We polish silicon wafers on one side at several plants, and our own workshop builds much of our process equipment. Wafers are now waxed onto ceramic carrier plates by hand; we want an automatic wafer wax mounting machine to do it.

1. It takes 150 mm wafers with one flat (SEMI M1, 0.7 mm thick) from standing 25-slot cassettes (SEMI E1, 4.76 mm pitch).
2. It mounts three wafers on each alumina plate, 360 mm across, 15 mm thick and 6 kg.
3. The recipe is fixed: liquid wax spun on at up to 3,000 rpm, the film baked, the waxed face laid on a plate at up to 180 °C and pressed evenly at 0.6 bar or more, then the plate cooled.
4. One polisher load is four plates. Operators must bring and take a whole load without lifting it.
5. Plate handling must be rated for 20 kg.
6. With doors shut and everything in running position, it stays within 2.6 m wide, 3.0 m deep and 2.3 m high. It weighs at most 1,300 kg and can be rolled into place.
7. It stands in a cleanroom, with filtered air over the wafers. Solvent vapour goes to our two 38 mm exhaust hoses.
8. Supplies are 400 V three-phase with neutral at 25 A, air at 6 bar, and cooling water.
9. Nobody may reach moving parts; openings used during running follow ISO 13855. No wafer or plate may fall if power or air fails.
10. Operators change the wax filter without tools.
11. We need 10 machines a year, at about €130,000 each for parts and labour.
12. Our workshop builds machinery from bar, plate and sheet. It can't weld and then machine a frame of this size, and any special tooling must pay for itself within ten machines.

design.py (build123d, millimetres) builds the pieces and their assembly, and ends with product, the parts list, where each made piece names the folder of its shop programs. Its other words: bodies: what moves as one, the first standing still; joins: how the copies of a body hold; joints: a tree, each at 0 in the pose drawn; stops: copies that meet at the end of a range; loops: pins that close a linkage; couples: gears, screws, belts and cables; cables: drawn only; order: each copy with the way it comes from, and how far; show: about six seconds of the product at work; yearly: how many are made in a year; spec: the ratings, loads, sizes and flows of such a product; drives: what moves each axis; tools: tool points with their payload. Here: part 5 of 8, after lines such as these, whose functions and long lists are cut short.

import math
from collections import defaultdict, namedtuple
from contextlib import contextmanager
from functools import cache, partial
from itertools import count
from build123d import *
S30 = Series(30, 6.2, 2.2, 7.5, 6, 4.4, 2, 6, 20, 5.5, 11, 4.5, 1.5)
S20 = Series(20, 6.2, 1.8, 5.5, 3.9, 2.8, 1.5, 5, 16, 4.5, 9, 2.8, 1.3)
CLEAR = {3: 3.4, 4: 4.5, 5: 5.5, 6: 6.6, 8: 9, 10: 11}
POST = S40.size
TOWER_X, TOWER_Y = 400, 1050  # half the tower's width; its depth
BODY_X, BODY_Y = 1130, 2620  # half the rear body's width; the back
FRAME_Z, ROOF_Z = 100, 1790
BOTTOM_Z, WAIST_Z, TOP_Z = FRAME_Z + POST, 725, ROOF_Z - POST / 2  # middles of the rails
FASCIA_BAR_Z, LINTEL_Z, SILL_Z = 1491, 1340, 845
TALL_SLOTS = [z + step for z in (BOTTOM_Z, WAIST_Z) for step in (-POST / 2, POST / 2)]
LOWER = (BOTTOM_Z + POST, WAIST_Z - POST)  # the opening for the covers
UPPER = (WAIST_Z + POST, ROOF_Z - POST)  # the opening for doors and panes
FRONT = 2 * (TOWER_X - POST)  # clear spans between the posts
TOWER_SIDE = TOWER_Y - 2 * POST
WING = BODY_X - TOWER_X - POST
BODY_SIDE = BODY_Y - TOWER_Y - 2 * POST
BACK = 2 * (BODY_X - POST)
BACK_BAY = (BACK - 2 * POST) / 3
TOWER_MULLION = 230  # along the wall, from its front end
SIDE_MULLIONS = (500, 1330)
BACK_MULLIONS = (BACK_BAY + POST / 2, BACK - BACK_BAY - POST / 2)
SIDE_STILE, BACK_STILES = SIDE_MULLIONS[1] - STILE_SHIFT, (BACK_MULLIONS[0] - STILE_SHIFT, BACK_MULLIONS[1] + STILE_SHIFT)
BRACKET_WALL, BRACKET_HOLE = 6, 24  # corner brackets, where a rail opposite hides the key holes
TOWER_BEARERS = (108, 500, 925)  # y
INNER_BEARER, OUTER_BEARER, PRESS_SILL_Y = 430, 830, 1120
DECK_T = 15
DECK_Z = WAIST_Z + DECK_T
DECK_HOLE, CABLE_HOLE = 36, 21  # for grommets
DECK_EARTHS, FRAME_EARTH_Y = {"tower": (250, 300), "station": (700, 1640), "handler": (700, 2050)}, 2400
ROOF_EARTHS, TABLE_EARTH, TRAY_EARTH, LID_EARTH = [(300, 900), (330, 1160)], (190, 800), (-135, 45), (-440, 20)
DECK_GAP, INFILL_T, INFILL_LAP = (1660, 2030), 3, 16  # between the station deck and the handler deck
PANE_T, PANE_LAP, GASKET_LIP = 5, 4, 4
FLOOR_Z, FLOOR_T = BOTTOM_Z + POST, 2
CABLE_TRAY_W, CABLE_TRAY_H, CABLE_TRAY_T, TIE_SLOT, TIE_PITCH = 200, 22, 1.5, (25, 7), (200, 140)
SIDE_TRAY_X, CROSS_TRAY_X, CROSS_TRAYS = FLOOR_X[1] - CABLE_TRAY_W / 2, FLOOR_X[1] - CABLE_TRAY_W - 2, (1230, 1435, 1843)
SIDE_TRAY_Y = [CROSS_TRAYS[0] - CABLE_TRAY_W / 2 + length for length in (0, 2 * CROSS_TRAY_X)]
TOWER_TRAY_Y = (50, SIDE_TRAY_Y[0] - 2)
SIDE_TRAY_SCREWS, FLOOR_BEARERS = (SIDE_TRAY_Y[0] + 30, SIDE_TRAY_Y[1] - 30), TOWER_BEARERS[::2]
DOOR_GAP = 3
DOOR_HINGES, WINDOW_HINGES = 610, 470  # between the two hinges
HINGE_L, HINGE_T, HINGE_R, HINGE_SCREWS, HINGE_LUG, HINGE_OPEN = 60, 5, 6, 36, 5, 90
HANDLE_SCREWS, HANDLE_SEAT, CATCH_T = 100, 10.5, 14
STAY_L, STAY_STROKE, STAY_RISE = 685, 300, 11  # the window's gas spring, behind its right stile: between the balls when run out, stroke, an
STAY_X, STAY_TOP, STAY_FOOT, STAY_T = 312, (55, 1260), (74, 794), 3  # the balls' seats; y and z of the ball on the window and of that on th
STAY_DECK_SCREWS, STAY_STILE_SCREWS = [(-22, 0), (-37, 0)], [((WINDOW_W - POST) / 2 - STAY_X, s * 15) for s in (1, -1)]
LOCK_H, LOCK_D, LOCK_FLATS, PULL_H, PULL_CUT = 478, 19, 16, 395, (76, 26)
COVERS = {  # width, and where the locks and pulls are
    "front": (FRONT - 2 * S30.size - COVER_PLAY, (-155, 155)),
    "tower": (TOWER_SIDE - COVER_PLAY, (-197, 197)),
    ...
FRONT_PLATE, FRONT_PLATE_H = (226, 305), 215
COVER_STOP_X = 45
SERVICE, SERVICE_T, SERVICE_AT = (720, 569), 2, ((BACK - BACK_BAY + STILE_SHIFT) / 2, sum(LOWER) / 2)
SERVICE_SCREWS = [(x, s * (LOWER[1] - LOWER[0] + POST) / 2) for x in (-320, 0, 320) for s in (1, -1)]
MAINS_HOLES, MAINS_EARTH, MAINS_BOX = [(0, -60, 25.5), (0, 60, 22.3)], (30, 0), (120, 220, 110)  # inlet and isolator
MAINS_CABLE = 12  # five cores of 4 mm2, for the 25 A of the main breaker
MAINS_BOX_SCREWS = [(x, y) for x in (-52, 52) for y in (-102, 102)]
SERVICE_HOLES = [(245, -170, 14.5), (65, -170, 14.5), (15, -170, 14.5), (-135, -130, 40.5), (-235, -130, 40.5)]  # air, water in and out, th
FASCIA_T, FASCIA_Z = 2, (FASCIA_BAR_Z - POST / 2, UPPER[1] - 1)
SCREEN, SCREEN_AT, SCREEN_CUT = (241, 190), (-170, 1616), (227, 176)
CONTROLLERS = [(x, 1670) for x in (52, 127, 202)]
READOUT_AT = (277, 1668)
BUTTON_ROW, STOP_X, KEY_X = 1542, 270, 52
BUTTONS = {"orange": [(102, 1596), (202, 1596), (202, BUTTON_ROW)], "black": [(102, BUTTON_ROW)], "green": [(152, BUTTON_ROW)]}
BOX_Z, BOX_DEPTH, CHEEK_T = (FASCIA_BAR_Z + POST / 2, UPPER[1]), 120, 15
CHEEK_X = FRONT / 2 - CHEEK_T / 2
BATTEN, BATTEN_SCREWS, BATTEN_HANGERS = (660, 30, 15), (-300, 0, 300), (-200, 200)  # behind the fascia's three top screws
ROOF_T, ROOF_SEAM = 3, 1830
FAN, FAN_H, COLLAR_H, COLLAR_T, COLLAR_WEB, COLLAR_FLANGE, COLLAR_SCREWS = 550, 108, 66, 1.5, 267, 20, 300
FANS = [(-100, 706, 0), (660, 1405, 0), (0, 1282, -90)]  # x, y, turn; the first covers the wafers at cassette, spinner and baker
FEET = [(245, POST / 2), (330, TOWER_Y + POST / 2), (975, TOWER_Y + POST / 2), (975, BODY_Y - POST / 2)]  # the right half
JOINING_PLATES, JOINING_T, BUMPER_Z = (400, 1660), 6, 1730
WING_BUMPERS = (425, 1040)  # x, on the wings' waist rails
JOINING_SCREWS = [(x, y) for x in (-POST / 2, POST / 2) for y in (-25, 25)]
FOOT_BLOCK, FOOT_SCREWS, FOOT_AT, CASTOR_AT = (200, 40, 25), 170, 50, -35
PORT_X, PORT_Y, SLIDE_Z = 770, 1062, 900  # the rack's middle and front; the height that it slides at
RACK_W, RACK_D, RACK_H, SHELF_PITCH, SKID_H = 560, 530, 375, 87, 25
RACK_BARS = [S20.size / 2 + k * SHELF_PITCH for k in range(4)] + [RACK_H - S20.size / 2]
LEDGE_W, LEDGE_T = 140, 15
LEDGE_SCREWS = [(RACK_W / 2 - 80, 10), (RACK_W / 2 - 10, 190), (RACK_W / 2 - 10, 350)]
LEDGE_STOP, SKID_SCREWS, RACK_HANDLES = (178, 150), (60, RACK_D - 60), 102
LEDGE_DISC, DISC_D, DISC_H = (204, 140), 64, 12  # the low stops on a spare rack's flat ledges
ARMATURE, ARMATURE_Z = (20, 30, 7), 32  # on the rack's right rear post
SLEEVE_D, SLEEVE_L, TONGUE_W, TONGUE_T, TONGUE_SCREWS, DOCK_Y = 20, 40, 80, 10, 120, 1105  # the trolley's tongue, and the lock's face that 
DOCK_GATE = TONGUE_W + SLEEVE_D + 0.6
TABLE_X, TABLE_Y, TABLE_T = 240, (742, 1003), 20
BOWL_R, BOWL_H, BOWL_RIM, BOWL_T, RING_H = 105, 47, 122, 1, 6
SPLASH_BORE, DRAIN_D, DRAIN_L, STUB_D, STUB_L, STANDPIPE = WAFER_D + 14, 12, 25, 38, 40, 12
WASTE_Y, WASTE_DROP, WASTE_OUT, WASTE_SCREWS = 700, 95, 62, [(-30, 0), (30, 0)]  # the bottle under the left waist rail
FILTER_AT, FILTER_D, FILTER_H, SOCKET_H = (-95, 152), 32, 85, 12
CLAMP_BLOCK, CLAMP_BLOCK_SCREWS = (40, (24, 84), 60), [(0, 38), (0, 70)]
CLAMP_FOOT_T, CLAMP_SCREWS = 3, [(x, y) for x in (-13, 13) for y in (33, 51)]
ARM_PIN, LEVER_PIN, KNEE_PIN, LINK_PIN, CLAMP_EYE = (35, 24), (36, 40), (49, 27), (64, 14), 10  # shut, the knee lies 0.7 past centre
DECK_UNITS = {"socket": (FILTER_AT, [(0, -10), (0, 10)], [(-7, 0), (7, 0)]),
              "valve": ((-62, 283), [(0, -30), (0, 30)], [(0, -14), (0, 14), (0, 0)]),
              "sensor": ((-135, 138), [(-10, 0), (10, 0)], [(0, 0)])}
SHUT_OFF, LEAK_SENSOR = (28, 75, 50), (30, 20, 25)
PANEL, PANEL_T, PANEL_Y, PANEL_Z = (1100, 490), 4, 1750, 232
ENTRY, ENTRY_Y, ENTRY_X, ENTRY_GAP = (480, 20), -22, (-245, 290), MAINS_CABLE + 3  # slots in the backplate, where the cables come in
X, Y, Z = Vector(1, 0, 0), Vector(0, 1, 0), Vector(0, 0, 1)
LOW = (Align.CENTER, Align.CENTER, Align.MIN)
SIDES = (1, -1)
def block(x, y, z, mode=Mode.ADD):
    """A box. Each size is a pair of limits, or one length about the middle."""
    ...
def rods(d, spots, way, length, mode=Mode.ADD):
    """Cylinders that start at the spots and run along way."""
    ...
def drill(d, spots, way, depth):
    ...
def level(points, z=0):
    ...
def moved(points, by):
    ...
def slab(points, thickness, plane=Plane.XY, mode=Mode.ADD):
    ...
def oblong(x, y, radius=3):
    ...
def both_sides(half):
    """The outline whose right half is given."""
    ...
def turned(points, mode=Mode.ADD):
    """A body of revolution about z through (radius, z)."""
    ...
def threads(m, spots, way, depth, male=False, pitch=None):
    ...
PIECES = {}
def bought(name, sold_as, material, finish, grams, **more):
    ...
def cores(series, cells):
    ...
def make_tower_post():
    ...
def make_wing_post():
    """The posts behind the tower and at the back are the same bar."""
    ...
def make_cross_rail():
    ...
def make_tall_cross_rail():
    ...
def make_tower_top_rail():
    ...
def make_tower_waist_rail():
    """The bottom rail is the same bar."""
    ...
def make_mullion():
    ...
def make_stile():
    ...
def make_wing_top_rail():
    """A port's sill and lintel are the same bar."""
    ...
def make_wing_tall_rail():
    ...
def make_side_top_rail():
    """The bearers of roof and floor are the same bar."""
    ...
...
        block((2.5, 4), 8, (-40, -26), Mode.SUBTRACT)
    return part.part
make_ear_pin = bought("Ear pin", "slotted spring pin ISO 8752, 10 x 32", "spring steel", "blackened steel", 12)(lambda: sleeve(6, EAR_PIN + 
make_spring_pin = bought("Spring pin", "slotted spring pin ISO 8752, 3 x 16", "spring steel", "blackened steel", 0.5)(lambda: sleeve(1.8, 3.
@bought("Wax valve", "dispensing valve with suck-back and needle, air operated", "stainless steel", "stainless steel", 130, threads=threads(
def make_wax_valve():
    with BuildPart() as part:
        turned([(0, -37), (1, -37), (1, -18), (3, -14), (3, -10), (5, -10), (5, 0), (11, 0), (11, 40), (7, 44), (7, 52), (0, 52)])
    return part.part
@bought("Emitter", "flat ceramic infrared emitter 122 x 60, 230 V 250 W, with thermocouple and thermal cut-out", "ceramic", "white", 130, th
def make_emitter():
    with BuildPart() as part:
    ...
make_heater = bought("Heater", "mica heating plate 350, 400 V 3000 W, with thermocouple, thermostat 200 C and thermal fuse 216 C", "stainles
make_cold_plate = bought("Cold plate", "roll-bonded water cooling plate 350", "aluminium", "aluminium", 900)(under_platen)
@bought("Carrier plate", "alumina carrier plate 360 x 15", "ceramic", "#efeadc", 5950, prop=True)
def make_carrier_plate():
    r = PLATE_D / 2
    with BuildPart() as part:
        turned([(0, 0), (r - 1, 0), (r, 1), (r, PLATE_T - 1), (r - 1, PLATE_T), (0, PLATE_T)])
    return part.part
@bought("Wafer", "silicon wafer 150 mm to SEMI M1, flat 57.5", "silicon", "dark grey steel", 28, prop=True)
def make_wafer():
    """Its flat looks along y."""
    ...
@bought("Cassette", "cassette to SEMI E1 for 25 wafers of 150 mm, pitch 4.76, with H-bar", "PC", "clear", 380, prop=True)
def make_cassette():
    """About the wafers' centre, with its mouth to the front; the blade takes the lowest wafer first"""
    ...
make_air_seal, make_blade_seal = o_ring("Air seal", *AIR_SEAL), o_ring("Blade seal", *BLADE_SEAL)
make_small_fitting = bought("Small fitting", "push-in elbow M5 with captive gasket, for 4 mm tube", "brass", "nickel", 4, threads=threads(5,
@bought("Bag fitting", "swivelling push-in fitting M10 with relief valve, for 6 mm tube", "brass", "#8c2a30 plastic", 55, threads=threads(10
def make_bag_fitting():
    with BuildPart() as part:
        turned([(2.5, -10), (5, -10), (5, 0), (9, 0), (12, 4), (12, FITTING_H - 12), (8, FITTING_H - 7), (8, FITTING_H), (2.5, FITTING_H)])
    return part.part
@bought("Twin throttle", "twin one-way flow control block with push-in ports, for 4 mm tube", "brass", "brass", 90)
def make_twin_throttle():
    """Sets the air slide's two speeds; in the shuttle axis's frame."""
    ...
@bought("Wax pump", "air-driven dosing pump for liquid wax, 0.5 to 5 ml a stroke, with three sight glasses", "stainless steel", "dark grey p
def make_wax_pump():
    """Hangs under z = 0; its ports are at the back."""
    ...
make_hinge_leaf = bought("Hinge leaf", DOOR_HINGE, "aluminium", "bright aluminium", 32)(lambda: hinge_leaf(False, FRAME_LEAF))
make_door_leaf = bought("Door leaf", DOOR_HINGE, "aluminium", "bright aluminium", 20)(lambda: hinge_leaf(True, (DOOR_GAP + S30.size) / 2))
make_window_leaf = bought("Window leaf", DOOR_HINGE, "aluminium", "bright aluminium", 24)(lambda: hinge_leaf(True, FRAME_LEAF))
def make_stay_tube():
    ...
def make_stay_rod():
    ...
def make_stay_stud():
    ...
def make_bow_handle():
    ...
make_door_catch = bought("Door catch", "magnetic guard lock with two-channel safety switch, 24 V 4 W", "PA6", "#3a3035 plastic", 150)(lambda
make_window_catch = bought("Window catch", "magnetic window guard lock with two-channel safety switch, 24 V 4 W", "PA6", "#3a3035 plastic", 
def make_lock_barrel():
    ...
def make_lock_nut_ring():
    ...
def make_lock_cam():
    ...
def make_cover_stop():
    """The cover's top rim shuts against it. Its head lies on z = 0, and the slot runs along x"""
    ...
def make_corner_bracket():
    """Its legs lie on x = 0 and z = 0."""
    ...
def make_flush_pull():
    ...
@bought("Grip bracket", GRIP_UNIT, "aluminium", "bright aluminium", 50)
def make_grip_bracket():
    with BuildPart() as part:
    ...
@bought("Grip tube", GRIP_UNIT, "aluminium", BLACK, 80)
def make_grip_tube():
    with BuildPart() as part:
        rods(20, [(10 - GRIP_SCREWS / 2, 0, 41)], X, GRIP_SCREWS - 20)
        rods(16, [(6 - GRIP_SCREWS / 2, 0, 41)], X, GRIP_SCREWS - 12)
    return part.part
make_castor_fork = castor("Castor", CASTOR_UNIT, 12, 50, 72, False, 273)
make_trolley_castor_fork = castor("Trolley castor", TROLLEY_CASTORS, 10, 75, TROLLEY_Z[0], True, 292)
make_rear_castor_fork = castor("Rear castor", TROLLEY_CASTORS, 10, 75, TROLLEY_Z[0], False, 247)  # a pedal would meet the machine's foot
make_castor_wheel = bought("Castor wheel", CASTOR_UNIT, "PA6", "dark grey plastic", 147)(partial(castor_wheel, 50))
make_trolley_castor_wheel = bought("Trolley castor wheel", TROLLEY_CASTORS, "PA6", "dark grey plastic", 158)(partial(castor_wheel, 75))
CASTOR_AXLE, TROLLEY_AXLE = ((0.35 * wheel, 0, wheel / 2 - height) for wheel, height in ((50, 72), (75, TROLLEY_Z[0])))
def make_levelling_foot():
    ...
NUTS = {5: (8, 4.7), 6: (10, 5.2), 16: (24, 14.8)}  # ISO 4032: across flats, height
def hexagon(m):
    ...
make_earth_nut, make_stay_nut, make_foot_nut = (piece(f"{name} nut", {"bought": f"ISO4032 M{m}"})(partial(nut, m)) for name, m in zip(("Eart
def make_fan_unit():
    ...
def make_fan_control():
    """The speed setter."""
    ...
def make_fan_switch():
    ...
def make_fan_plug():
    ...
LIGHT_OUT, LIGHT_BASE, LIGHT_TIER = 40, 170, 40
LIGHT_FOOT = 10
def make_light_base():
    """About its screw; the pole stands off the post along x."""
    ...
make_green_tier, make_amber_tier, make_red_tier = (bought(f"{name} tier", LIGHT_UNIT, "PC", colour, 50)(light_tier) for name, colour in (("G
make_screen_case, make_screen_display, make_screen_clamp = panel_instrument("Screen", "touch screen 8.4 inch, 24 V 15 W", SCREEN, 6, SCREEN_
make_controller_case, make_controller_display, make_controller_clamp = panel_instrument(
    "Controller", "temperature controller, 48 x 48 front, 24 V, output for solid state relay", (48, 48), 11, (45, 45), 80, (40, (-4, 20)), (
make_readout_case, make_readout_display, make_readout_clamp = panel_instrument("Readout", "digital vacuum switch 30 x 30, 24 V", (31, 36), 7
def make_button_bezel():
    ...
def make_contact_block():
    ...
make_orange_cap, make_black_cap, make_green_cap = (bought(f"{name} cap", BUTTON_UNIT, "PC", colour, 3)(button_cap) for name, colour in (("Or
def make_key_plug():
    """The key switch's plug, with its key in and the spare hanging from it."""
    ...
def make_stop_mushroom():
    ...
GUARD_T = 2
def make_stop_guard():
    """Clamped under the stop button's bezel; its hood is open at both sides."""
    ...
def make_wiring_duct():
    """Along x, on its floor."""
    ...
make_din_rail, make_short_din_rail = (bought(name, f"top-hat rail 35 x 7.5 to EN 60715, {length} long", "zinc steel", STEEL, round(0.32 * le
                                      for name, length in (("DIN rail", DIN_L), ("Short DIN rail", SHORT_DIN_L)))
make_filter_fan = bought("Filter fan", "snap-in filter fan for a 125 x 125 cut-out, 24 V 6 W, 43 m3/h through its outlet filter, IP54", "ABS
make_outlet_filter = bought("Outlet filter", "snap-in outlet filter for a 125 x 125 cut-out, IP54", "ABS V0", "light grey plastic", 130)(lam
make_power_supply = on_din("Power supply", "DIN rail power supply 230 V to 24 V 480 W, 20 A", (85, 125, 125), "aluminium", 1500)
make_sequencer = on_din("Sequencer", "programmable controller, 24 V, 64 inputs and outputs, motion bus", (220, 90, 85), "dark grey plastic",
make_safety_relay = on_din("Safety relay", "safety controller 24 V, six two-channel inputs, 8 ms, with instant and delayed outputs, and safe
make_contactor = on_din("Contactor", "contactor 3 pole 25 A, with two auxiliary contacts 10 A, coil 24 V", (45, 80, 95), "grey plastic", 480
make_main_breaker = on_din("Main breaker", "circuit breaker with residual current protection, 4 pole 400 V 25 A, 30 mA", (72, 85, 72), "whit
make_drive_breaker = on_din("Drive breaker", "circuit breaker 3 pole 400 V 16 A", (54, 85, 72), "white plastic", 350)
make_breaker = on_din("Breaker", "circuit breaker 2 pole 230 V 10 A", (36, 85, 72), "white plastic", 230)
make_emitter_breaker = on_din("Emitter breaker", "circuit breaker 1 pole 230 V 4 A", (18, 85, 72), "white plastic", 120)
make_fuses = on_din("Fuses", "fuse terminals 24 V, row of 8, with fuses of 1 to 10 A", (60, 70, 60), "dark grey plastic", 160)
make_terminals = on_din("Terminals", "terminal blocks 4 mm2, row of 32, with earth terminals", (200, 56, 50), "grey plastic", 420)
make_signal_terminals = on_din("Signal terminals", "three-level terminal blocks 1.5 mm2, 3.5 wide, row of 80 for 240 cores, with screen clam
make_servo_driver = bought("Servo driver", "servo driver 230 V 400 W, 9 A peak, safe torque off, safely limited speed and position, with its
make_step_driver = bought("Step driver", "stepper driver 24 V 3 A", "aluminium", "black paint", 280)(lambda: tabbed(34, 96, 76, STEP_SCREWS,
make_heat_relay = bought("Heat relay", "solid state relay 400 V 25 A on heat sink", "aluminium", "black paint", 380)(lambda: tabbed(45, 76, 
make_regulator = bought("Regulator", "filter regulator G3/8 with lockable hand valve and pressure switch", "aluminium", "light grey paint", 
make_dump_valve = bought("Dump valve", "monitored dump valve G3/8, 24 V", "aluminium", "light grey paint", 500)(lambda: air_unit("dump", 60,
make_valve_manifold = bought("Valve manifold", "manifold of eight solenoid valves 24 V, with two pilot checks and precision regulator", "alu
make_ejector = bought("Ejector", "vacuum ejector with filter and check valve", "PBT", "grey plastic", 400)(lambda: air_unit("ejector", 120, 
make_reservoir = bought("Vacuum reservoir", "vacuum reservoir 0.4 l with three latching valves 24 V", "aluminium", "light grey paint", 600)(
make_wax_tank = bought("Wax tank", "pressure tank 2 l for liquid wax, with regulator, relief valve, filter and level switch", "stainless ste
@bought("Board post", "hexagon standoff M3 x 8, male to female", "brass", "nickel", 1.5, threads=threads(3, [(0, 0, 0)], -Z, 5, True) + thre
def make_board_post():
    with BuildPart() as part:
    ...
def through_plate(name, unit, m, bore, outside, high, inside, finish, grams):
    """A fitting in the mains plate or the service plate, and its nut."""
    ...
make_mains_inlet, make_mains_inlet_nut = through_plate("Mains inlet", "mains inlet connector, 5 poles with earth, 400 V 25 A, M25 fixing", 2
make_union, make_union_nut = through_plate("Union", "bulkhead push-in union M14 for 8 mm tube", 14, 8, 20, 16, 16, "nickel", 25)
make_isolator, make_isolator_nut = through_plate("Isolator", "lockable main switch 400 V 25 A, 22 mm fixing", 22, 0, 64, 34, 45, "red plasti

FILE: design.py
make_spigot, make_spigot_nut = through_plate("Exhaust spigot", "bulkhead hose spigot M40 for 38 mm hose, with air flow switch 24 V", 40, 34, 50, 34, 40, "grey plastic", 90)


@bought("Mains box", "insulating rear shroud 120 x 220 x 110, IP54, with cable gland", "PC-ABS V0", "grey plastic", 420, threads=threads(4, level(MAINS_BOX_SCREWS), Z, 12))
def make_mains_box():
    """Shuts in the terminals of inlet and isolator; its rim lies on z = 0."""
    width, height, depth = MAINS_BOX
    with BuildPart() as part:
        slab(oblong(width, height, 6), depth)
        slab(oblong(width - 6, height - 6, 40), depth - 3, mode=Mode.SUBTRACT)
        rods(22, [(0, 0, depth)], Z, 18)
        drill(MAINS_CABLE + 0.5, [(0, 0, 0)], Z, depth + 18)
        drill(4, level(MAINS_BOX_SCREWS), Z, 12)
    return part.part


make_drain = bought("Drain", "weld-on hose stub 12 x 1, 25 long", "stainless steel 304", "stainless steel", 7)(lambda: sleeve(DRAIN_D - 2, DRAIN_D, (-DRAIN_L, 0)))
make_exhaust_stub = bought("Exhaust stub", "weld-in hose stub 38 x 1.5, 40 long", "stainless steel 304", "stainless steel", 55)(lambda: sleeve(STUB_D - 3, STUB_D, (-STUB_L, 0)))


@bought("Waste bottle", "solvent waste bottle 2 l in a wall holder, with vapour-tight cap and level switch", "HDPE", "white plastic", 520)
def make_waste_bottle():
    """About its holder's screws, on z = 0; y is up."""
    with BuildPart() as part:
        block(90, (-WASTE_DROP - 120, 12), (0, 3))
        block(60, (-WASTE_DROP - 120, -WASTE_DROP - 90), (0, 20))
        rods(110, [(0, -WASTE_DROP - 25, WASTE_OUT)], -Y, 220)
        rods(50, [(0, -WASTE_DROP, WASTE_OUT)], -Y, 25)
        drill(CLEAR[6], level(WASTE_SCREWS), Z, 3)
    return part.part


def grommet_shape(hole, wall, head):
    """Its head lies on z = 0, and its lip catches under the wall."""
    r = hole / 2
    with BuildPart() as part:
        turned([(r - 1.5, -wall - 3), (r - 0.5, -wall - 3), (r + 0.7, -wall), (r, -wall), (r, 0), (r + 3, 0), (r + 3, head, 1.5), (r - 1.5, head)])
    return part.part


def grommet(name, hole, wall, head=2, rubber="CR"):
    return bought(name, f"rubber grommet for a {hole} mm hole in {wall:g} mm, head {head} high", f"rubber {rubber}", "black rubber", round(hole * (wall + 3 * head + 3) / 150, 1))(partial(grommet_shape, hole, wall, head))


make_light_grommet = grommet("Light grommet", ROOF_HOLES[1], ROOF_T)
make_deck_grommet, make_table_grommet, make_box_grommet = grommet("Deck grommet", DECK_HOLE, DECK_T), grommet("Table grommet", CABLE_HOLE, TABLE_T, rubber="FKM"), grommet("Box grommet", CABLE_HOLE, BOX_BACK_T)
make_infill_grommet = grommet("Infill grommet", DECK_HOLE, INFILL_T)
make_bowl_dam = grommet("Bowl dam", BOWL_HOLE, BOWL_T, 8, "FKM")  # keeps the wax out of the spindle's hole


@bought("Cable entry", "snap-in cable entry strip 480 x 20 with sealing lips, IP54", "rubber EPDM", "black rubber", 110)
def make_cable_entry():
    """Its lips close round the cables and grip them; they are drawn pressed open"""
    (length, height), r = ENTRY, ENTRY[1] / 2
    with BuildPart() as part:
        slab(oblong(length + 8, height + 8), 3)
        slab(oblong(length, height, 2), -PANEL_T)
        slab(both_sides([(r - 1, -PANEL_T - 3), (r + 0.7, -PANEL_T)]), length - 10, Plane.YZ.offset(5 - length / 2))
        block(length - 6, ENTRY_GAP, 30, Mode.SUBTRACT)
    return part.part


@bought("Post bumper", "rubber bumper 18 x 8 with M6 stud", "rubber NR", "black rubber", 5, threads=threads(6, [(0, 0, 0)], -Z, 10, True))
def make_post_bumper():
    with BuildPart() as part:
        turned([(0, -10), (3, -10), (3, 0), (9, 0), (9, 8, 4), (0, 8)])
    return part.part


@bought("Notice", "laminated A4 notice", "PET", "white plastic", 20)
def make_notice():
    with BuildPart() as part:
        block(210, 297, (0, 0.5))
    return part.part


def deck_threads(kind):
    return threads(4, level(DECK_UNITS[kind][1]), Z, 8)


@bought("Filter socket", "quick-change socket for a filter capsule 32, push-in ports below", "stainless steel", "stainless steel", 60, threads=deck_threads("socket"))
def make_filter_socket():
    _, holes, ports = DECK_UNITS["socket"]
    with BuildPart() as part:
        Cylinder(FILTER_D / 2, SOCKET_H, align=LOW)
        drill(4, level(holes), Z, 8)
        drill(8.1, level(ports, SOCKET_H), -Z, 8)
        drill(2.5, level(ports), Z, SOCKET_H)
    return part.part


@bought("Wax filter", "plug-in filter capsule 32 for liquid wax, 1 micron, with sealed spigots", "stainless steel", "stainless steel", 120)
def make_wax_filter():
    """It is changed without a tool. The tank's 1 bar lifts it with 10 N, and the clamp holds it down."""
    r, ports = FILTER_D / 2, DECK_UNITS["socket"][2]
    with BuildPart() as part:
        turned([(0, SOCKET_H), (r, SOCKET_H), (r, FILTER_H, 2), (0, FILTER_H)])
        rods(8, level(ports, SOCKET_H), -Z, 7)
        chamfer(part.edges().group_by(Axis.Z)[0], 0.8)
    return part.part


@bought("Shut-off valve", "solenoid shut-off valve for liquid wax, 24 V 4 W, push-in ports below", "aluminium", "anodised aluminium", 240, threads=deck_threads("valve"))
def make_shut_off_valve():
    with BuildPart() as part:
        slab(oblong(*SHUT_OFF[:2], 2), SHUT_OFF[2])
        drill(4, level(DECK_UNITS["valve"][1]), Z, 8)
    return part.part


@bought("Leak sensor", "optical leak sensor in a metal holder, 24 V PNP", "aluminium", "anodised aluminium", 35, threads=deck_threads("sensor"))
def make_leak_sensor():
    width, depth, high = LEAK_SENSOR
    with BuildPart() as part:
        slab(oblong(width, depth, 2), high)
        block((0, width), depth, (high - 10, high), Mode.SUBTRACT)
        drill(4, level(DECK_UNITS["sensor"][1]), Z, 8)
    return part.part


CLAMP_UNIT = "horizontal toggle clamp 500 N, flanged foot, rubber-tipped spindle M6"
CLAMP_BAR, CLAMP_CHEEK, CLAMP_RIVET = 6, (3.1, 5.1), 4  # arm and link run between the cheeks of foot and lever
CLAMP_TIP, CLAMP_SQUEEZE, CLAMP_TANG = FILTER_H - CLAMP_BLOCK[2], 0.4, (2 * CLAMP_CHEEK[1], (58, 100), (33, 38))


def across_clamp(d, pins, span, mode=Mode.ADD):
    rods(d, [(span[0], *pin) for pin in pins], X, span[1] - span[0], mode)


def clamp_cheeks(shape, eyes, rivets):
    slab(shape, CLAMP_CHEEK[1] - CLAMP_CHEEK[0], Plane.YZ.offset(CLAMP_CHEEK[0]))
    across_clamp(CLAMP_EYE, eyes, CLAMP_CHEEK)
    across_clamp(CLAMP_RIVET, rivets, (0, CLAMP_CHEEK[1] + 1))
    mirror(about=Plane.YZ)


@bought("Clamp body", CLAMP_UNIT, "zinc steel", STEEL, 55)
def make_clamp_body():
    """Its cheeks' upper edge stops the lever both ways."""
    top = KNEE_PIN[1] - CLAMP_EYE / 2
    with BuildPart() as part:
        clamp_cheeks([(27, 0), (71, 0), (71, top, 5), (27, top)], [ARM_PIN], [ARM_PIN, LINK_PIN])
        slab(oblong(36, (27, 71)), CLAMP_FOOT_T)
        drill(CLEAR[4], level(CLAMP_SCREWS), Z, CLAMP_FOOT_T)
    return part.part


@bought("Clamp arm", CLAMP_UNIT, "steel", "blackened steel", 40)
def make_clamp_arm():
    """With its spindle and the two nuts that set it."""
    with BuildPart() as part:
        slab([(-7, 36), (29, 36), (29, 18, 5), (41, 18, 5), (41, 45, 4), (-7, 45)], CLAMP_BAR, Plane.YZ.offset(-CLAMP_BAR / 2))
        rods(6, [(0, 0, CLAMP_TIP + 3)], Z, 32)
        for z in (32, 45):
            slab(hexagon(6), 4, Plane.XY.offset(z))
        across_clamp(CLAMP_RIVET + 0.1, [ARM_PIN, LEVER_PIN], (-CLAMP_BAR, CLAMP_BAR), Mode.SUBTRACT)
    return part.part


@bought("Clamp tip", CLAMP_UNIT, "rubber CR", "black rubber", 2)
def make_clamp_tip():
    """Drawn 0.4 into the filter that it presses on."""
    with BuildPart() as part:
        turned([(0, CLAMP_TIP - CLAMP_SQUEEZE), (6, CLAMP_TIP - CLAMP_SQUEEZE), (7, CLAMP_TIP + 6), (3, CLAMP_TIP + 6), (3, CLAMP_TIP + 3), (0, CLAMP_TIP + 3)])
    return part.part


@bought("Clamp link", CLAMP_UNIT, "zinc steel", STEEL, 9)
def make_clamp_link():
    with BuildPart() as part:
        with BuildSketch(Plane.YZ):
            SlotCenterPoint((Vector(KNEE_PIN) + Vector(LINK_PIN)) / 2, KNEE_PIN, CLAMP_EYE - 1)
        extrude(amount=CLAMP_BAR / 2, both=True)
        across_clamp(CLAMP_RIVET + 0.1, [KNEE_PIN, LINK_PIN], (-CLAMP_BAR, CLAMP_BAR), Mode.SUBTRACT)
    return part.part


@bought("Clamp lever", CLAMP_UNIT, "zinc steel", STEEL, 30)
def make_clamp_lever():
    with BuildPart() as part:
        clamp_cheeks([(33, 37), (46, 24), (53, 25), (60, 33), (60, 38), (37, 44)], [LEVER_PIN, KNEE_PIN], [LEVER_PIN, KNEE_PIN])
        block(*CLAMP_TANG)
    return part.part


@bought("Clamp grip", CLAMP_UNIT, "PVC", "#b8364a plastic", 12)
def make_clamp_grip():
    with BuildPart() as part:
        slab(oblong(24, (60, 128), 8), 9, Plane.XY.offset(31))
        chamfer(part.edges().filter_by(Plane.XY), 1.5)
        block(*CLAMP_TANG, Mode.SUBTRACT)
    return part.part


# ---------------------------------------------------------------- placing

Bench = namedtuple("Bench", "frame body steps")
AT, BODIES = defaultdict(list), defaultdict(list, frame=[])
ORDER, JOINS, JOINTS, STOPS, LOOPS, COUPLES, DRIVES, BARS = [], [], [], [], [], [], [], []
BENCH, GROUPS, HERE, ORIGIN = [Bench(Location(), "frame", ORDER)], count(1), Location(), Vector()
OVER = ROOF_Z  # a lift that clears the frame


def on(origin, normal=Z, up=None):
    """A place whose z is the normal and whose y is up."""
    if up is None:
        up = Y if abs(normal.Z) > 0.5 else Z
    return Location(Plane(origin, up.cross(normal), normal))


def point(spot):
    """A point of the current frame, in the machine's."""
    return (BENCH[-1].frame * Location(Vector(spot))).position


def heading(way):
    return point(way) - point(ORIGIN)


def plain(vector):
    return [round(v, 3) + 0 for v in vector]


@contextmanager
def at(place=HERE, body=None):
    """What follows is placed in that frame, and belongs to that body."""
    now = BENCH[-1]
    BENCH.append(Bench(now.frame * place, body or now.body, now.steps))
    yield
    BENCH.pop()


def step(copies, *moves):
    """The copies come in against the moves, which lead from their place outward."""
    moves = [heading(move) for move in moves or [Z * 30]]
    way = {"path": [plain(move) for move in moves]} if moves[1:] else {"from": plain(moves[0].normalized()), "travel": round(moves[0].length)}
    BENCH[-1].steps.append({"put": copies, **way})


@contextmanager
def group(name, *moves):
    """What follows is built aside, and comes in as one."""
    name, steps = f"{name} {next(GROUPS)}", []
    BENCH.append(BENCH[-1]._replace(steps=steps))
    yield
    BENCH.pop()
    BENCH[-1].steps.append({"group": name, "steps": steps})
    step(["@" + name], *moves)


def enter_copy(name, place, body):
    AT[name].append(place)
    BODIES[body].append(f"{name}-{len(AT[name])}")
    return BODIES[body][-1]


def copy_of(make, place=HERE, body=None):
    return enter_copy(make.piece, BENCH[-1].frame * place, body or BENCH[-1].body)


def put(make, place=HERE, *moves, body=None):
    step([name := copy_of(make, place, body)], *moves)
    return name


def put_all(copies, *moves):
    step(copies, *moves)
    return copies


def wind(make, place=HERE):
    BENCH[-1].steps.append({"put": [name := copy_of(make, place)], "in_place": "wound"})
    return name


def join(first, second, how):
    JOINS.append([first, second, how])

def screws(kind, m, length, heads, way, room=15, washer=False, aside=()):
    """Screws whose heads bear at those points. Those on moving links, the set screws and the piston rod go in with thread locker."""
    if washer:
        put_all([copy_of({6: make_small_washer, 8: make_large_washer}[m], on(head, way)) for head in heads], -way * 30)
    name = f"{kind} M{m}x{length}"
    PIECES[name] = {"bought": f"{STANDARDS[kind]} M{m}x{length}", "finish": "stainless steel"}
    return put_all([enter_copy(name, BENCH[-1].frame * on(head, -way), BENCH[-1].body) for head in heads], -way * (length + room), *aside)


def fit_grommets(make, wall, spots):
    for name in put_all([copy_of(make, Location(spot)) for spot in spots], Z * 40):
        join(name, wall, "snap")


def fit_deck_earth(deck):
    """Clamps the earth lead's ring terminal on a toothed washer that cuts the anodising; neither is drawn"""
    screws(BUTTON, 5, 10, level([DECK_EARTHS[deck]], WAIST_Z), Z)


def slot_at(spot):
    """The bar that has a slot's mouth at this point of the machine."""
    for entry in reversed(BARS):
        make, plane = entry[:2]
        p, half = plane.to_local_coords(spot), make.series.size / 2
        mouths = [(s * half, y) for s in SIDES for _, y in cores(make.series, make.cells)] + [(0, s * half * make.cells) for s in SIDES]
        if 0 < p.Z < make.length and any(math.dist((p.X, p.Y), mouth) < 0.01 for mouth in mouths):
            return entry
    raise ValueError(f"no slot at {spot}")


def slot_nut(m, mouth, way, twin=0, started=None):
    """A nut behind that point of a slot. It was slid into its bar before this was framed, unless it joins the started ones. Returns the slot's direction."""
    make, plane, body, nuts, _ = slot_at(point(mouth))
    s = make.series
    name = f"{'Twin' if twin else 'Slot'} nut {s.size} M{m}"
    PIECES[name] = {"bought": f"T-slot nut M{m} for profile {s.size}" + f", two threads {twin} apart" * bool(twin), "material": "steel", "finish": STEEL,
                    "threads": threads(m, [(x, 0, s.nut_neck) for x in sorted({-twin / 2, twin / 2})], -Z, s.nut_neck + s.nut_thick)}
    (nuts if started is None else started).append(enter_copy(name, Location(Plane(point(mouth + way * s.lip), plane.z_dir, -heading(way))), body))
    return Plane(BENCH[-1].frame).to_local_coords(point(mouth) + plane.z_dir) - mouth


def slot_screws(kind, m, length, mouths, way, grip, twin=0, loose=False, **more):
    """Screws into slot nuts; loose nuts come in on their screws."""
    heads, started = [], []
    for mouth in map(Vector, mouths):
        along = slot_nut(m, mouth, way, twin, started if loose else None)
        heads += [mouth - way * grip + along * x for x in sorted({-twin / 2, twin / 2})]
    screws(kind, m, length, heads, way, **more)
    step(started, way * 20)


def fit_bar(make, start, along, up, *moves, first_core=0, jointed=True):
    """A bar with its slot nuts and its joint screws, whose heads slide in the next bar's slot."""
    s, nuts = make.series, []
    with group(make.piece.lower(), *moves), at(on(start, along, up)):
        name = put(make)
        step(nuts, Z * (make.length + 40))
        BARS.append((make, Plane(BENCH[-1].frame), BENCH[-1].body, nuts, name))
        if jointed and len(make.ends) == 2:
            screws(BUTTON, s.screw, s.screw_length, level(cores(s, make.cells)[first_core:], -s.lip), Z)
            screws(BUTTON, s.screw, s.screw_length, level(cores(s, make.cells)[first_core:], make.length + s.lip), -Z)
    return name


def joint(name, kind, spot, axis, span=None, carrier=None, **more):
    """The joint moves the body of its own name."""
    JOINTS.append({"name": name, "type": kind, "on": carrier or BENCH[-1].body, "moves": name, "at": plain(point(spot)), "axis": plain(heading(axis)), **({"range": list(span)} if span else {}), **more})


def stop(name, value, first, second):
    STOPS.append({"joint": name, "at": value, "between": [first, second]})


def drive(name, by, rated, peak, speed, **more):
    DRIVES.append({"joint": name, "by": list(by), "rated": rated, "peak": peak, "speed": speed, **more})


def tidy(steps):
    """Leaves out empty steps; a group of one copy is that copy."""
    result, alone = [], {}
    for entry in steps:
        if "group" in entry:
            inner = tidy(entry["steps"])
            if len(inner) == 1:
                alone["@" + entry["group"]] = inner[0]["put"]
            else:
                result.append({**entry, "steps": inner})
        elif entry["put"]:
            result.append({**entry, "put": alone.get(entry["put"][0], entry["put"])})
    return result


# ---------------------------------------------------------------- walls, covers and doors

POST_X, CORNER_X = TOWER_X - POST / 2, BODY_X - POST / 2
FRONT_Y, TOWER_BACK_Y, WING_Y, BACK_Y = POST / 2, TOWER_Y - POST / 2, TOWER_Y + POST / 2, BODY_Y - POST / 2
BEARER_Z, UPPER_MIDDLE = WAIST_Z - POST / 2, sum(UPPER) / 2
NOTICE_AT = (766, 1556)
MAINS_PLATE, SERVICE_PLATE = (on((s * SERVICE_AT[0], BODY_Y + SERVICE_T, SERVICE_AT[1]), Y) for s in SIDES)
WASTE_PLACE = on((POST - TOWER_X, WASTE_Y, BEARER_Z), X)
COVER_STOPS = []


def fit_post(make, x, y):
    return fit_bar(make, (x, y, FRAME_Z), Z, Y, Z * OVER)


def fit_cross_rail(make, y, z, move=Z * OVER):
    return fit_bar(make, (-FRONT / 2, y, z), X, Z, move)


def fit_bracketed_rail(make, z, way):
    """Between the inner wing posts, whose far sides the wing rails cover. The brackets lie on its face toward way."""
    corners = [Location(Plane((s * FRONT / 2, WING_Y, z + way.Z * make.cells * POST / 2), -X * s, way)) for s in SIDES]

    def hang_brackets():
        for corner in corners:
            with group("bracket", Z * OVER), at(corner):
                put(make_corner_bracket)
                slot_screws(BUTTON, 8, 16, [(0, 0, BRACKET_HOLE)], -X, BRACKET_WALL, loose=True)

    if way.Z < 0:
        hang_brackets()
    fit_bar(make, (-FRONT / 2, WING_Y, z), X, Z, Z * OVER, jointed=False)
    if way.Z > 0:
        hang_brackets()
    for corner in corners:
        with at(corner):
            slot_screws(BUTTON, 8, 16, [(BRACKET_HOLE, 0, 0)], -Z, BRACKET_WALL, room=50)


def fit_earth_stud(spot, wall):
    """Through a sheet whose upper face is at the spot; a toothed washer under the nut cuts the paint, and isn't drawn"""
    screws(BUTTON, 5, 10, [spot], -Z)
    put(make_earth_nut, on(Vector(spot) - Z * wall, -Z), -Z * 20)


def fit_pane(make, place, move):
    kind = make.piece.removesuffix(" pane")
    with group("pane", move):
        name = put(make, place)
        wind(GASKETS[kind], place)  # a strip, pushed on round the edge
    return name


def fit_cover(make, kind, foot, out):
    with group("cover", Z * OVER), at(on(foot + out * POST / 2 + Z * LOWER[0], out)):
        sheet = put(make)
        locks = [Location((x, LOCK_H)) for x in COVERS[kind][1]]
        for part, way in ((make_lock_barrel, Z), (make_lock_nut_ring, -Z), (make_lock_cam, -Z)):
            put_all([copy_of(part, lock) for lock in locks], way * 40)
        for pull in put_all([copy_of(make_flush_pull, Location((x, PULL_H))) for x in COVERS[kind][1]]):
            join(pull, sheet, "snap")
        if make is make_front_cover:
            join(put(make_front_plate, Location((0, FRONT_PLATE_H))), sheet, "glue")  # adhesive tape
        COVER_STOPS.append(on(point((COVER_STOP_X, LOWER[1] - LOWER[0], -POST / 2)), -Z, heading(Z)))


def fit_cover_stops():
    for place in COVER_STOPS:
        join(put(make_cover_stop, place, -Z * 20), slot_at(place.position)[-1], "snap")


def fit_service_plates():
    unions, spigots = [(make_union, make_union_nut)] * 3, [(make_spigot, make_spigot_nut)] * 2
    for make, place, holes, fittings in ((make_mains_plate, MAINS_PLATE, MAINS_HOLES, [(make_mains_inlet, make_mains_inlet_nut), (make_isolator, make_isolator_nut)]),
                                         (make_service_plate, SERVICE_PLATE, SERVICE_HOLES, unions + spigots)):
        with at(place):
            with group("supplies", Z * 200):
                put(make, Location((0, 0, -SERVICE_T)))
                for (x, y, _), (fitting, nut) in zip(holes, fittings):
                    put(fitting, Location((x, y)), Z * 60)
                    put(nut, Location((x, y)), -Z * 60)
                if make is make_mains_plate:
                    fit_earth_stud((*MAINS_EARTH, 0), SERVICE_T)
                    put(make_mains_box, on((0, 0, -SERVICE_T), -Z), -Z * 60)
                    screws(BUTTON, 4, 10, level(MAINS_BOX_SCREWS), -Z)
            slot_screws(BUTTON, 6, 12, level(SERVICE_SCREWS, -SERVICE_T), -Z, SERVICE_T)


def fit_wall(start, along, out, rails, covers, stiles, glazing):
    """A wall between two posts, built like a ladder. Places are measured along it from the start."""
    slid = along * (rails[0].length + POST)
    with group("wall", Z * OVER):
        fit_bar(rails[0], start + Z * BOTTOM_Z, along, Z)
        for make, kind, middle in sorted(covers + [(make_stile, None, stile) for stile in stiles], key=lambda item: item[2]):
            if kind:
                fit_cover(make, kind, start + along * middle, out)
            else:
                fit_bar(make, start + along * middle + Z * LOWER[0], Z, along, slid)
        fit_bar(rails[1], start + Z * WAIST_Z, along, Z, slid)
        for make, middle in glazing:
            if make is make_mullion:
                fit_bar(make, start + along * middle + Z * UPPER[0], Z, along, slid)
            else:
                fit_pane(make, on(start + along * middle + Z * UPPER_MIDDLE, out), slid)
        fit_bar(rails[2], start + Z * TOP_Z, along, Z, slid)


def fit_door(name, place, stile, rail, sheet, hinges, leaves, shim=0, handle=False, stayed=False):
    """x runs from the hinged edge to the free one, z outward. Returns the two rails and the free stile."""
    size, height = stile.series.size, stile.length
    width, slid = rail.length + 2 * size, Y * (height + size)
    pins = [Location((-DOOR_GAP / 2, s * hinges / 2, HINGE_R)) for s in SIDES]
    with at(place):
        with group("door", Z * 100), at(body=name):
            hinged = fit_bar(stile, (size / 2, -height / 2, -size / 2), Y, Z)
            bars = [fit_bar(rail, (size, (size - height) / 2, -size / 2), X, Y, -slid)]
            fit_pane(sheet, Location((width / 2, 0, -size / 2)), slid)
            bars.append(fit_bar(rail, (size, (height - size) / 2, -size / 2), X, Y, slid))
            bars.append(fit_bar(stile, (width - size / 2, -height / 2, -size / 2), Y, Z, slid))
            for pin in pins:
                fixed, _ = put_all([copy_of(leaves[0], pin, "frame"), copy_of(leaves[1], pin)])
            slot_screws(SUNK, 5, 16 if size == POST else 12, [(size / 2, s * hinges / 2, 0) for s in SIDES], -Z, HINGE_T, HINGE_SCREWS)
            if handle:
                fit_handle(on((width - size / 2, 0, 0), Z, X))
            if stayed:
                with at(place.inverse()):
                    stay = hang_stay()
        slot_screws(SUNK, 5, 16, [(-DOOR_GAP - POST / 2, s * hinges / 2, -shim) for s in SIDES], -Z, HINGE_T + shim, HINGE_SCREWS)
        joint(name, "hinge", (-DOOR_GAP / 2, 0, HINGE_R), -Y, (0, HINGE_OPEN), **({"holds_by": stay} if stayed else {}))
        stop(name, HINGE_OPEN, hinged, fixed)
    return bars


STAY_SEATS = [Vector(STAY_X, *ball) for ball in (STAY_TOP, STAY_FOOT)]


def hang_stay():
    """The gas spring on the window's right stile, rod down. Returns its tube and its rod."""
    top, foot = STAY_SEATS
    with at(on(top - Y * WINDOW_STUD, Y, -Z)):
        put(make_window_angle)
        slot_screws(BUTTON, 5, 10, level(STAY_STILE_SCREWS), -Z, STAY_T)
    upper, lower = Location(Plane(top, foot - top, X)), Location(Plane(foot, top - foot, X))
    parts = put_all([copy_of(make_stay_tube, upper, "stay"), copy_of(make_stay_rod, lower, "stay rod"), copy_of(make_stay_stud, upper), copy_of(make_stay_stud, lower, "frame")], X * 30)
    put(make_stay_nut, on(top - X * STAY_T, -X), -X * 20)
    return parts[:2]


def anchor_stay():
    """With the window open the balls are 678 apart."""
    top, foot = STAY_SEATS
    way_in = [Y * 150, Z * 1300]  # down through the open roof
    put(make_deck_angle, Location(foot - Z * DECK_STUD), -X * 30, Z * 30, *way_in)
    put(make_stay_nut, on(foot - X * STAY_T, -X), -X * 20)
    screws(BUTTON, 5, 10, level(moved(STAY_DECK_SCREWS, (foot.X, foot.Y)), DECK_Z + STAY_T), -Z, aside=way_in)
    joint("stay", "hinge", top + X * STAY_RISE, X, carrier="window")
    joint("stay rod", "slide", foot + X * STAY_RISE, (foot - top).normalized(), [round(STAY_L - pushed - (foot - top).length, 1) for pushed in (STAY_STROKE, 0)], "stay")
    LOOPS.append({"between": ["stay rod", "frame"], "at": plain(foot + X * STAY_RISE), "axis": plain(X)})


def fit_handle(place):
    with at(place):
        put(make_bow_handle)
        slot_screws(CAP, 4, 16, [(s * HANDLE_SCREWS / 2, 0, 0) for s in SIDES], -Z, HANDLE_SEAT)


def fit_catch(make, place):
    with at(place):
        name = put(make)
        slot_screws(BUTTON, 5, 25, [ORIGIN], -Z, CATCH_T)
    return name


def fit_side_door(name, side, x, y, way, rail, sheet, handle=True):
    """Hinged at y in the face x; way is +1 if its free edge lies to the rear."""
    bars = fit_door(name, on((side * x, y, UPPER_MIDDLE), X * side, Z * side * way), make_door_stile, rail, sheet, DOOR_HINGES, (make_hinge_leaf, make_door_leaf), handle=handle)
    catch = fit_catch(make_door_catch, on((side * (x - POST), y + way * (rail.length - 10), TOP_Z), -X * side))
    stop(name, 0, bars[side * way > 0], catch)


def build_rear_frame():
    bays = [BACK_BAY / 2, BACK / 2, BACK - BACK_BAY / 2]
    fit_wall(Vector(-BACK / 2, BACK_Y, 0), X, Y, (make_back_tall_rail, make_back_tall_rail, make_back_top_rail),
             [(make_back_cover, "back", BACK / 2)], BACK_STILES,
             sorted([(make_back_pane, bay) for bay in bays] + [(make_mullion, m) for m in BACK_MULLIONS], key=lambda item: item[1]))
    with group("press bed", X * 2 * BODY_X):
        fit_bar(make_portal_beam, (POST / 2 - INNER_BEARER, PRESS_SILL_Y, BEARER_Z - POST / 2), X, Z)
        for s in SIDES:
            fit_bar(make_side_tall_rail, (s * INNER_BEARER, TOWER_Y + POST, BEARER_Z - POST / 2), Y, Z, Y * 100, first_core=1)
    for s in SIDES:
        fit_bar(make_side_tall_rail, (s * OUTER_BEARER, TOWER_Y + POST, BEARER_Z - POST / 2), Y, Z, X * s * WING, first_core=1)
        for x, z in ((INNER_BEARER, TOP_Z), (INNER_BEARER, FLOOR_Z - POST / 2), (OUTER_BEARER, FLOOR_Z - POST / 2)):  # the floor lies on the same bars as the roof
            fit_bar(make_side_top_rail, (s * x, TOWER_Y + POST, z), Y, Z, X * s * WING)
        with group("wing", X * s * WING):
            fit_post(make_wing_post, s * CORNER_X, WING_Y)
            start, middle = Vector(s * TOWER_X, WING_Y, 0), X * s * WING / 2
            fit_bar(make_wing_tall_rail, start + Z * BOTTOM_Z, X * s, Z, Z * OVER)
            fit_cover(make_wing_cover, "wing", start + middle, -Y)
            fit_bar(make_wing_tall_rail, start + Z * WAIST_Z, X * s, Z, Z * OVER)
            gate = [(s * PORT_X + t * DOCK_GATE / 2, WING_Y, UPPER[0]) for t in SIDES]
            put_all([copy_of(make_spacer_sleeve, Location(spot)) for spot in gate])
            slot_screws(CAP, 8, 50, gate, -Z, SLEEVE_L)
            for z in (SILL_Z, LINTEL_Z):
                fit_bar(make_wing_top_rail, start + Z * z, X * s, Z, Z * OVER)
            glass = fit_pane(make_wing_pane, on(start + middle + Z * (LINTEL_Z + TOP_Z) / 2, -Y), Z * OVER)
            fit_bar(make_wing_top_rail, start + Z * TOP_Z, X * s, Z, Z * OVER)
            if s > 0:
                join(put(make_notice, on((NOTICE_AT[0], WING_Y - PANE_T / 2, NOTICE_AT[1]), -Y), -Y * 40), glass, "glue")  # adhesive tape
        fit_post(make_wing_post, s * POST_X, WING_Y)
        fit_post(make_wing_post, s * CORNER_X, BACK_Y)
    fit_bracketed_rail(make_tall_cross_rail, BOTTOM_Z, Z)


def fit_base_floor():
    aside = X * 2 * BODY_X
    put(make_base_floor, Location((0, 0, FLOOR_Z)), Z * 10, aside)
    slot_screws(BUTTON, 6, 12, level(BASE_FLOOR_SCREWS, FLOOR_Z), -Z, FLOOR_T)
    with at(Location((0, 0, FLOOR_Z + FLOOR_T))):
        put_all([copy_of(make_base_tray, Location((0, y))) for y in CROSS_TRAYS] + [copy_of(make_base_tray, Location((s * SIDE_TRAY_X, sum(SIDE_TRAY_Y) / 2), s * 90)) for s in SIDES], Z * 10, aside)
    slot_screws(BUTTON, 6, 12, level(BASE_TRAY_SCREWS, FLOOR_Z), -Z, FLOOR_T + CABLE_TRAY_T, room=60)


def build_side_walls():
    first, second = SIDE_MULLIONS
    for s in SIDES:
        fit_wall(Vector(s * CORNER_X, TOWER_Y + POST, 0), Y, X * s, (make_side_tall_rail, make_side_tall_rail, make_side_top_rail),
                 [(make_side_cover, "side", (SIDE_STILE - POST / 2) / 2), (make_narrow_cover, "narrow", (SIDE_STILE + POST / 2 + BODY_SIDE) / 2)], [SIDE_STILE],
                 [(make_mullion, first), (make_mullion, second), (make_side_pane, (second + POST / 2 + BODY_SIDE) / 2)])


def build_tower_frame():
    with group("tower", -Y * 200):
        fit_cross_rail(make_tall_cross_rail, FRONT_Y, BOTTOM_Z)
        for s in SIDES:
            fit_post(make_tower_post, s * POST_X, FRONT_Y)
            with group("jamb", Z * OVER), at(on((s * (FRONT - JAMB[0]) / 2, S30.size / 2, sum(LOWER) / 2), -Y, Z * s)):
                put(make_front_jamb)
                slot_screws(CAP, 6, 30, [(JAMB[0] / 2, y, (S30.size - POST) / 2) for y in JAMB_SCREWS], X, JAMB[0] - 11, loose=True)
        fit_cover(make_front_cover, "front", Vector(0, FRONT_Y, 0), -Y)
        fit_cross_rail(make_tall_cross_rail, FRONT_Y, WAIST_Z)
        fit_cross_rail(make_cross_rail, FRONT_Y, FASCIA_BAR_Z)
        for s in SIDES:
            with group("cheek", Z * OVER):
                put(make_box_cheek, on((s * CHEEK_X, 0, 0), X))
                slot_screws(CAP, 6, 25, [(s * FRONT / 2, FRONT_Y, z) for z in CHEEK_POST_SCREWS], X * s, CHEEK_T, loose=True)
        fit_cross_rail(make_cross_rail, FRONT_Y, TOP_Z)
        for s in SIDES:
            fit_wall(Vector(s * POST_X, POST, 0), Y, X * s, (make_tower_waist_rail, make_tower_waist_rail, make_tower_top_rail), [(make_tower_cover, "tower", TOWER_SIDE / 2)], [],
                     [(make_tower_pane, (TOWER_MULLION - POST / 2) / 2), (make_mullion, TOWER_MULLION)])
        for y in FLOOR_BEARERS:
            fit_cross_rail(make_cross_rail, y, FLOOR_Z - POST / 2, Y * TOWER_Y)
        put(make_tower_floor, Location((0, 0, FLOOR_Z)), Z * 10, Y * TOWER_Y)
        slot_screws(BUTTON, 6, 12, level(TOWER_FLOOR_SCREWS, FLOOR_Z), -Z, FLOOR_T)
        for y in TOWER_BEARERS:
            if y > WASTE_Y:
                with group("waste bottle", Y * TOWER_Y), at(WASTE_PLACE):
                    put(make_waste_bottle)
                    slot_screws(BUTTON, 6, 12, level(WASTE_SCREWS), -Z, 3, loose=True)
            fit_cross_rail(make_cross_rail, y, BEARER_Z, Y * TOWER_Y)
        for s in SIDES:
            fit_post(make_wing_post, s * POST_X, TOWER_BACK_Y)
        fit_cross_rail(make_tall_cross_rail, TOWER_BACK_Y, BOTTOM_Z)
        put(make_tower_tray, Location((0, 0, FLOOR_Z + FLOOR_T), 90), Z * 10, Y * TOWER_TRAY_Y[1])
        slot_screws(BUTTON, 6, 12, level(TOWER_TRAY_SCREWS, FLOOR_Z), -Z, FLOOR_T + CABLE_TRAY_T)
    for z in JOINING_PLATES:
        for s in SIDES:
            with group("joining plate", Z * OVER), at(on((s * FRONT / 2, TOWER_Y, z), -X * s)):
                put(make_joining_plate)
                slot_screws(BUTTON, 8, 16, level(JOINING_SCREWS), -Z, JOINING_T, loose=True)
    fit_cross_rail(make_cross_rail, TOWER_BACK_Y, TOP_Z)
    fit_bracketed_rail(make_cross_rail, TOP_Z, -Z)


def fit_feet():
    for x, y in FEET:
        for s in SIDES:
            with at(Location((s * x, y, 0), 90 - s * 90)):
                under, aside = FRAME_Z - FOOT_BLOCK[2], Y * s * (200 if y in (WING_Y, BACK_Y) else -200)
                with group("foot", aside):
                    put(make_foot_block, Location((0, 0, under)))
                    with group("spindle", -Z * 30):
                        foot = put(make_levelling_foot, Location((FOOT_AT, 0, FLOOR_PLATE[2])))
                        put(make_foot_nut, Location((FOOT_AT, 0, under - NUTS[16][1])), Z * 40)
                    with at(Location((CASTOR_AT, 0, under))):
                        put_all([copy_of(make_castor_fork), copy_of(make_castor_wheel, on(CASTOR_AXLE, Y))], -Z * 30)
                slot_screws(CAP, 8, 35, [(t * FOOT_SCREWS / 2, 0, FRAME_Z) for t in SIDES], Z, FOOT_BLOCK[2])
                join(foot, put(make_floor_plate, Location((FOOT_AT, 0, 0)), aside), "rests")


def fit_duct(place, holes):
    with at(place):
        put(make_wiring_duct)
        slot_screws(BUTTON, 5, 10, [(x, 0, 0) for x in holes], -Z, 2, room=60)


def fit_fascia():
    put(make_fascia_batten, Location((0, 0, UPPER[1] - BATTEN[2])), -Y * 50)
    slot_screws(CAP, 6, 25, [(x, FRONT_Y, UPPER[1]) for x in BATTEN_HANGERS], Z, BATTEN[2])
    with group("fascia", -Y * 150), at(on((0, -FASCIA_T, 0), -Y)):
        sheet = put(make_fascia, Location((0, 0, -FASCIA_T)))
        instruments = [(SCREEN_AT, make_screen_case, make_screen_display, make_screen_clamp), (READOUT_AT, make_readout_case, make_readout_display, make_readout_clamp)]
        for spot, case, display, clamp in instruments + [(spot, make_controller_case, make_controller_display, make_controller_clamp) for spot in CONTROLLERS]:
            put_all([copy_of(case, Location(spot)), copy_of(display, Location(spot))], Z * 100)
            put(clamp, Location(spot), -Z * 100)
        caps = {"orange": make_orange_cap, "black": make_black_cap, "green": make_green_cap}
        for spot, cap in [(spot, caps[colour]) for colour, spots in BUTTONS.items() for spot in spots] + [((KEY_X, BUTTON_ROW), make_key_plug), ((STOP_X, BUTTON_ROW), make_stop_mushroom)]:
            if guarded := cap is make_stop_mushroom:
                put(make_stop_guard, Location(spot), Z * 60)
            join(*put_all([copy_of(part, Location((*spot, GUARD_T * guarded))) for part in (cap, make_button_bezel)], Z * 70), "press")  # the cap slides or turns in its bezel
            put(make_contact_block, Location(spot), -Z * 40)
    screws(BUTTON, 4, 10, [(x, -FASCIA_T, z) for x, z in FASCIA_SCREWS + FASCIA_TOP_SCREWS], Y)
    with group("box back", Y * 100):
        sheet = put(make_box_back, on((0, BOX_DEPTH, 0), Y))
        fit_grommets(make_box_grommet, sheet, [(x, BOX_DEPTH + y, BOX_BACK_SECTION[-1][0] + BOX_BACK_T / 2) for x, y in BOX_CABLE_HOLES])
    screws(BUTTON, 4, 10, [(x, BOX_DEPTH + BOX_BACK_T, z) for x, z in FASCIA_SCREWS], -Y)


def fit_doors():
    bars = fit_door("window", on((0, -FASCIA_T, FASCIA_Z[0] - DOOR_GAP), -Y, X), make_window_rail, make_window_stile, make_window_pane, WINDOW_HINGES, (make_hinge_leaf, make_window_leaf), FASCIA_T, stayed=True)
    anchor_stay()
    stop("window", 0, bars[2], WINDOW_CATCH)
    edge, start = POST / 2 + DOOR_GAP, TOWER_Y + POST
    for s, side in zip(SIDES, ("right", "left")):
        fit_side_door(f"{side} spinner door", s, TOWER_X, POST + TOWER_MULLION + edge, 1, make_tower_door_rail, make_tower_door_pane)
        fit_side_door(f"{side} baker door", s, TOWER_X, TOWER_BACK_Y - edge, -1, make_tower_door_rail, make_tower_door_pane)
        fit_side_door(f"{side} rack door", s, BODY_X, WING_Y + edge, 1, make_wide_door_rail, make_wide_door_pane)
        fit_side_door(f"{side} middle door", s, BODY_X, start + SIDE_MULLIONS[0] + edge, 1, make_rear_door_rail, make_rear_door_pane, False)
        fit_side_door(f"{side} rear door", s, BODY_X, start + SIDE_MULLIONS[1] - edge, -1, make_rear_door_rail, make_rear_door_pane, False)

def fit_roof():
    for kind, make in zip(ROOFS, (make_tower_roof, make_middle_roof, make_rear_roof)):
        with group("roof", Z * 30):
            put(make, Location((0, 0, ROOF_Z)))
            for x, y in ROOF_EARTHS:
                if ROOFS[kind][1][0] < y < ROOFS[kind][1][1]:
                    fit_earth_stud((x, y, ROOF_Z + ROOF_T), ROOF_T)
        slot_screws(BUTTON, 6, 12, level(ROOFS[kind][2], ROOF_Z), -Z, ROOF_T)
    for make, spot in ((make_infill_grommet, ROOF_CORD_HOLE), (make_light_grommet, ROOF_LIGHT_HOLE)):
        fit_grommets(make, "Tower roof-1", level([spot], ROOF_Z + ROOF_T))
    for x, y, turn in FANS:
        with at(Location((x, y, ROOF_Z + ROOF_T), turn)):
            strips = put_all([copy_of(make_collar_strip, Rot(0, 0, a)) for a in range(0, 360, 90)])
            screws(BUTTON, 3, 5, [(Rot(0, 0, a) * Location((*hole, COLLAR_T))).position for a in range(0, 360, 90) for hole in COLLAR_HOLES], -Z)
            unit = put_all([copy_of(make, Location((0, 0, COLLAR_H))) for make in (make_fan_unit, make_fan_control, make_fan_switch, make_fan_plug)])
            for strip in strips:
                join(unit[0], strip, "rests")
    with at(Location((-TOWER_X, FRONT_Y, TOP_Z), 180)):
        tiers = [copy_of(make, Location((LIGHT_OUT, 0, LIGHT_BASE + k * LIGHT_TIER))) for k, make in enumerate((make_green_tier, make_amber_tier, make_red_tier))]
        put_all([copy_of(make_light_base), *tiers], X * 50)
        slot_screws(BUTTON, 6, 20, [ORIGIN], -X, LIGHT_FOOT)
    for spot, out in [(Vector(TOWER_X, FRONT_Y, BUMPER_Z), X)] + [(Vector(s * x, TOWER_Y, TALL_SLOTS[-1]), -Y) for s in SIDES for x in WING_BUMPERS]:
        put(make_post_bumper, on(spot, out), out * 20)
        slot_nut(6, spot, -out)


# ---------------------------------------------------------------- racks and trolleys


def build_rack(*moves, spare=False):
    """About its middle and front face; the skids lie under z = 0. Returns them. A spare rack only stores plates, and has no armature."""
    plate_stop, (stop_x, stop_y), stop_screw = (make_stop_disc, LEDGE_DISC, 25) if spare else (make_plate_stop, LEDGE_STOP, 30)
    size = S20.size
    x, rear, lowered = (RACK_W - size) / 2, RACK_D - size / 2, Z * (RACK_H + size)
    with group("rack", *moves):
        for z in RACK_BARS:
            fit_bar(make_rack_cross_bar, (size - RACK_W / 2, size / 2, z), X, Z, lowered)
            for s in SIDES:
                if z == RACK_BARS[0]:
                    fit_bar(make_rack_post, (s * x, size / 2, 0), Z, Y, lowered)
                fit_bar(make_rack_side_bar, (s * x, size, z), Y, Z, lowered)
                if z == RACK_BARS[0]:
                    fit_bar(make_rack_post, (s * x, rear, 0), Z, Y, lowered)
                if z < RACK_BARS[-1]:
                    with group("ledge", lowered), at(Location((0, 0, z + size / 2))):
                        put(make_left_ledge if (s < 0) != spare else make_right_ledge, Location((0, 0, LEDGE_T), (0, 180, 0)) if spare else HERE)
                        put(plate_stop, Location((s * stop_x, stop_y, LEDGE_T)))
                        screws(CAP, 6, stop_screw, [(s * stop_x, stop_y, 0)], Z)
                    slot_screws(CAP, 4, 16, [(s * a, b, z + size / 2) for a, b in LEDGE_SCREWS], -Z, LEDGE_T - 4.5)
        fit_bar(make_rack_cross_bar, (size - RACK_W / 2, rear, RACK_BARS[-1]), X, Z, lowered)
        skids = put_all([copy_of(make_rack_skid, Location((s * x, 0, -SKID_H))) for s in SIDES], -Z * 30)
        slot_screws(CAP, 4, 16, [(s * x, y, 0) for s in SIDES for y in SKID_SCREWS], Z, SKID_H - 14.5)
        for s in SIDES:
            fit_handle(on((s * RACK_HANDLES, 0, RACK_BARS[1]), -Y))
        if not spare:
            with at(on((x, RACK_D, ARMATURE_Z), Y)):
                put(make_rack_armature)
                slot_screws(SUNK, 5, 12, [ORIGIN], -Z, ARMATURE[2])
    return skids
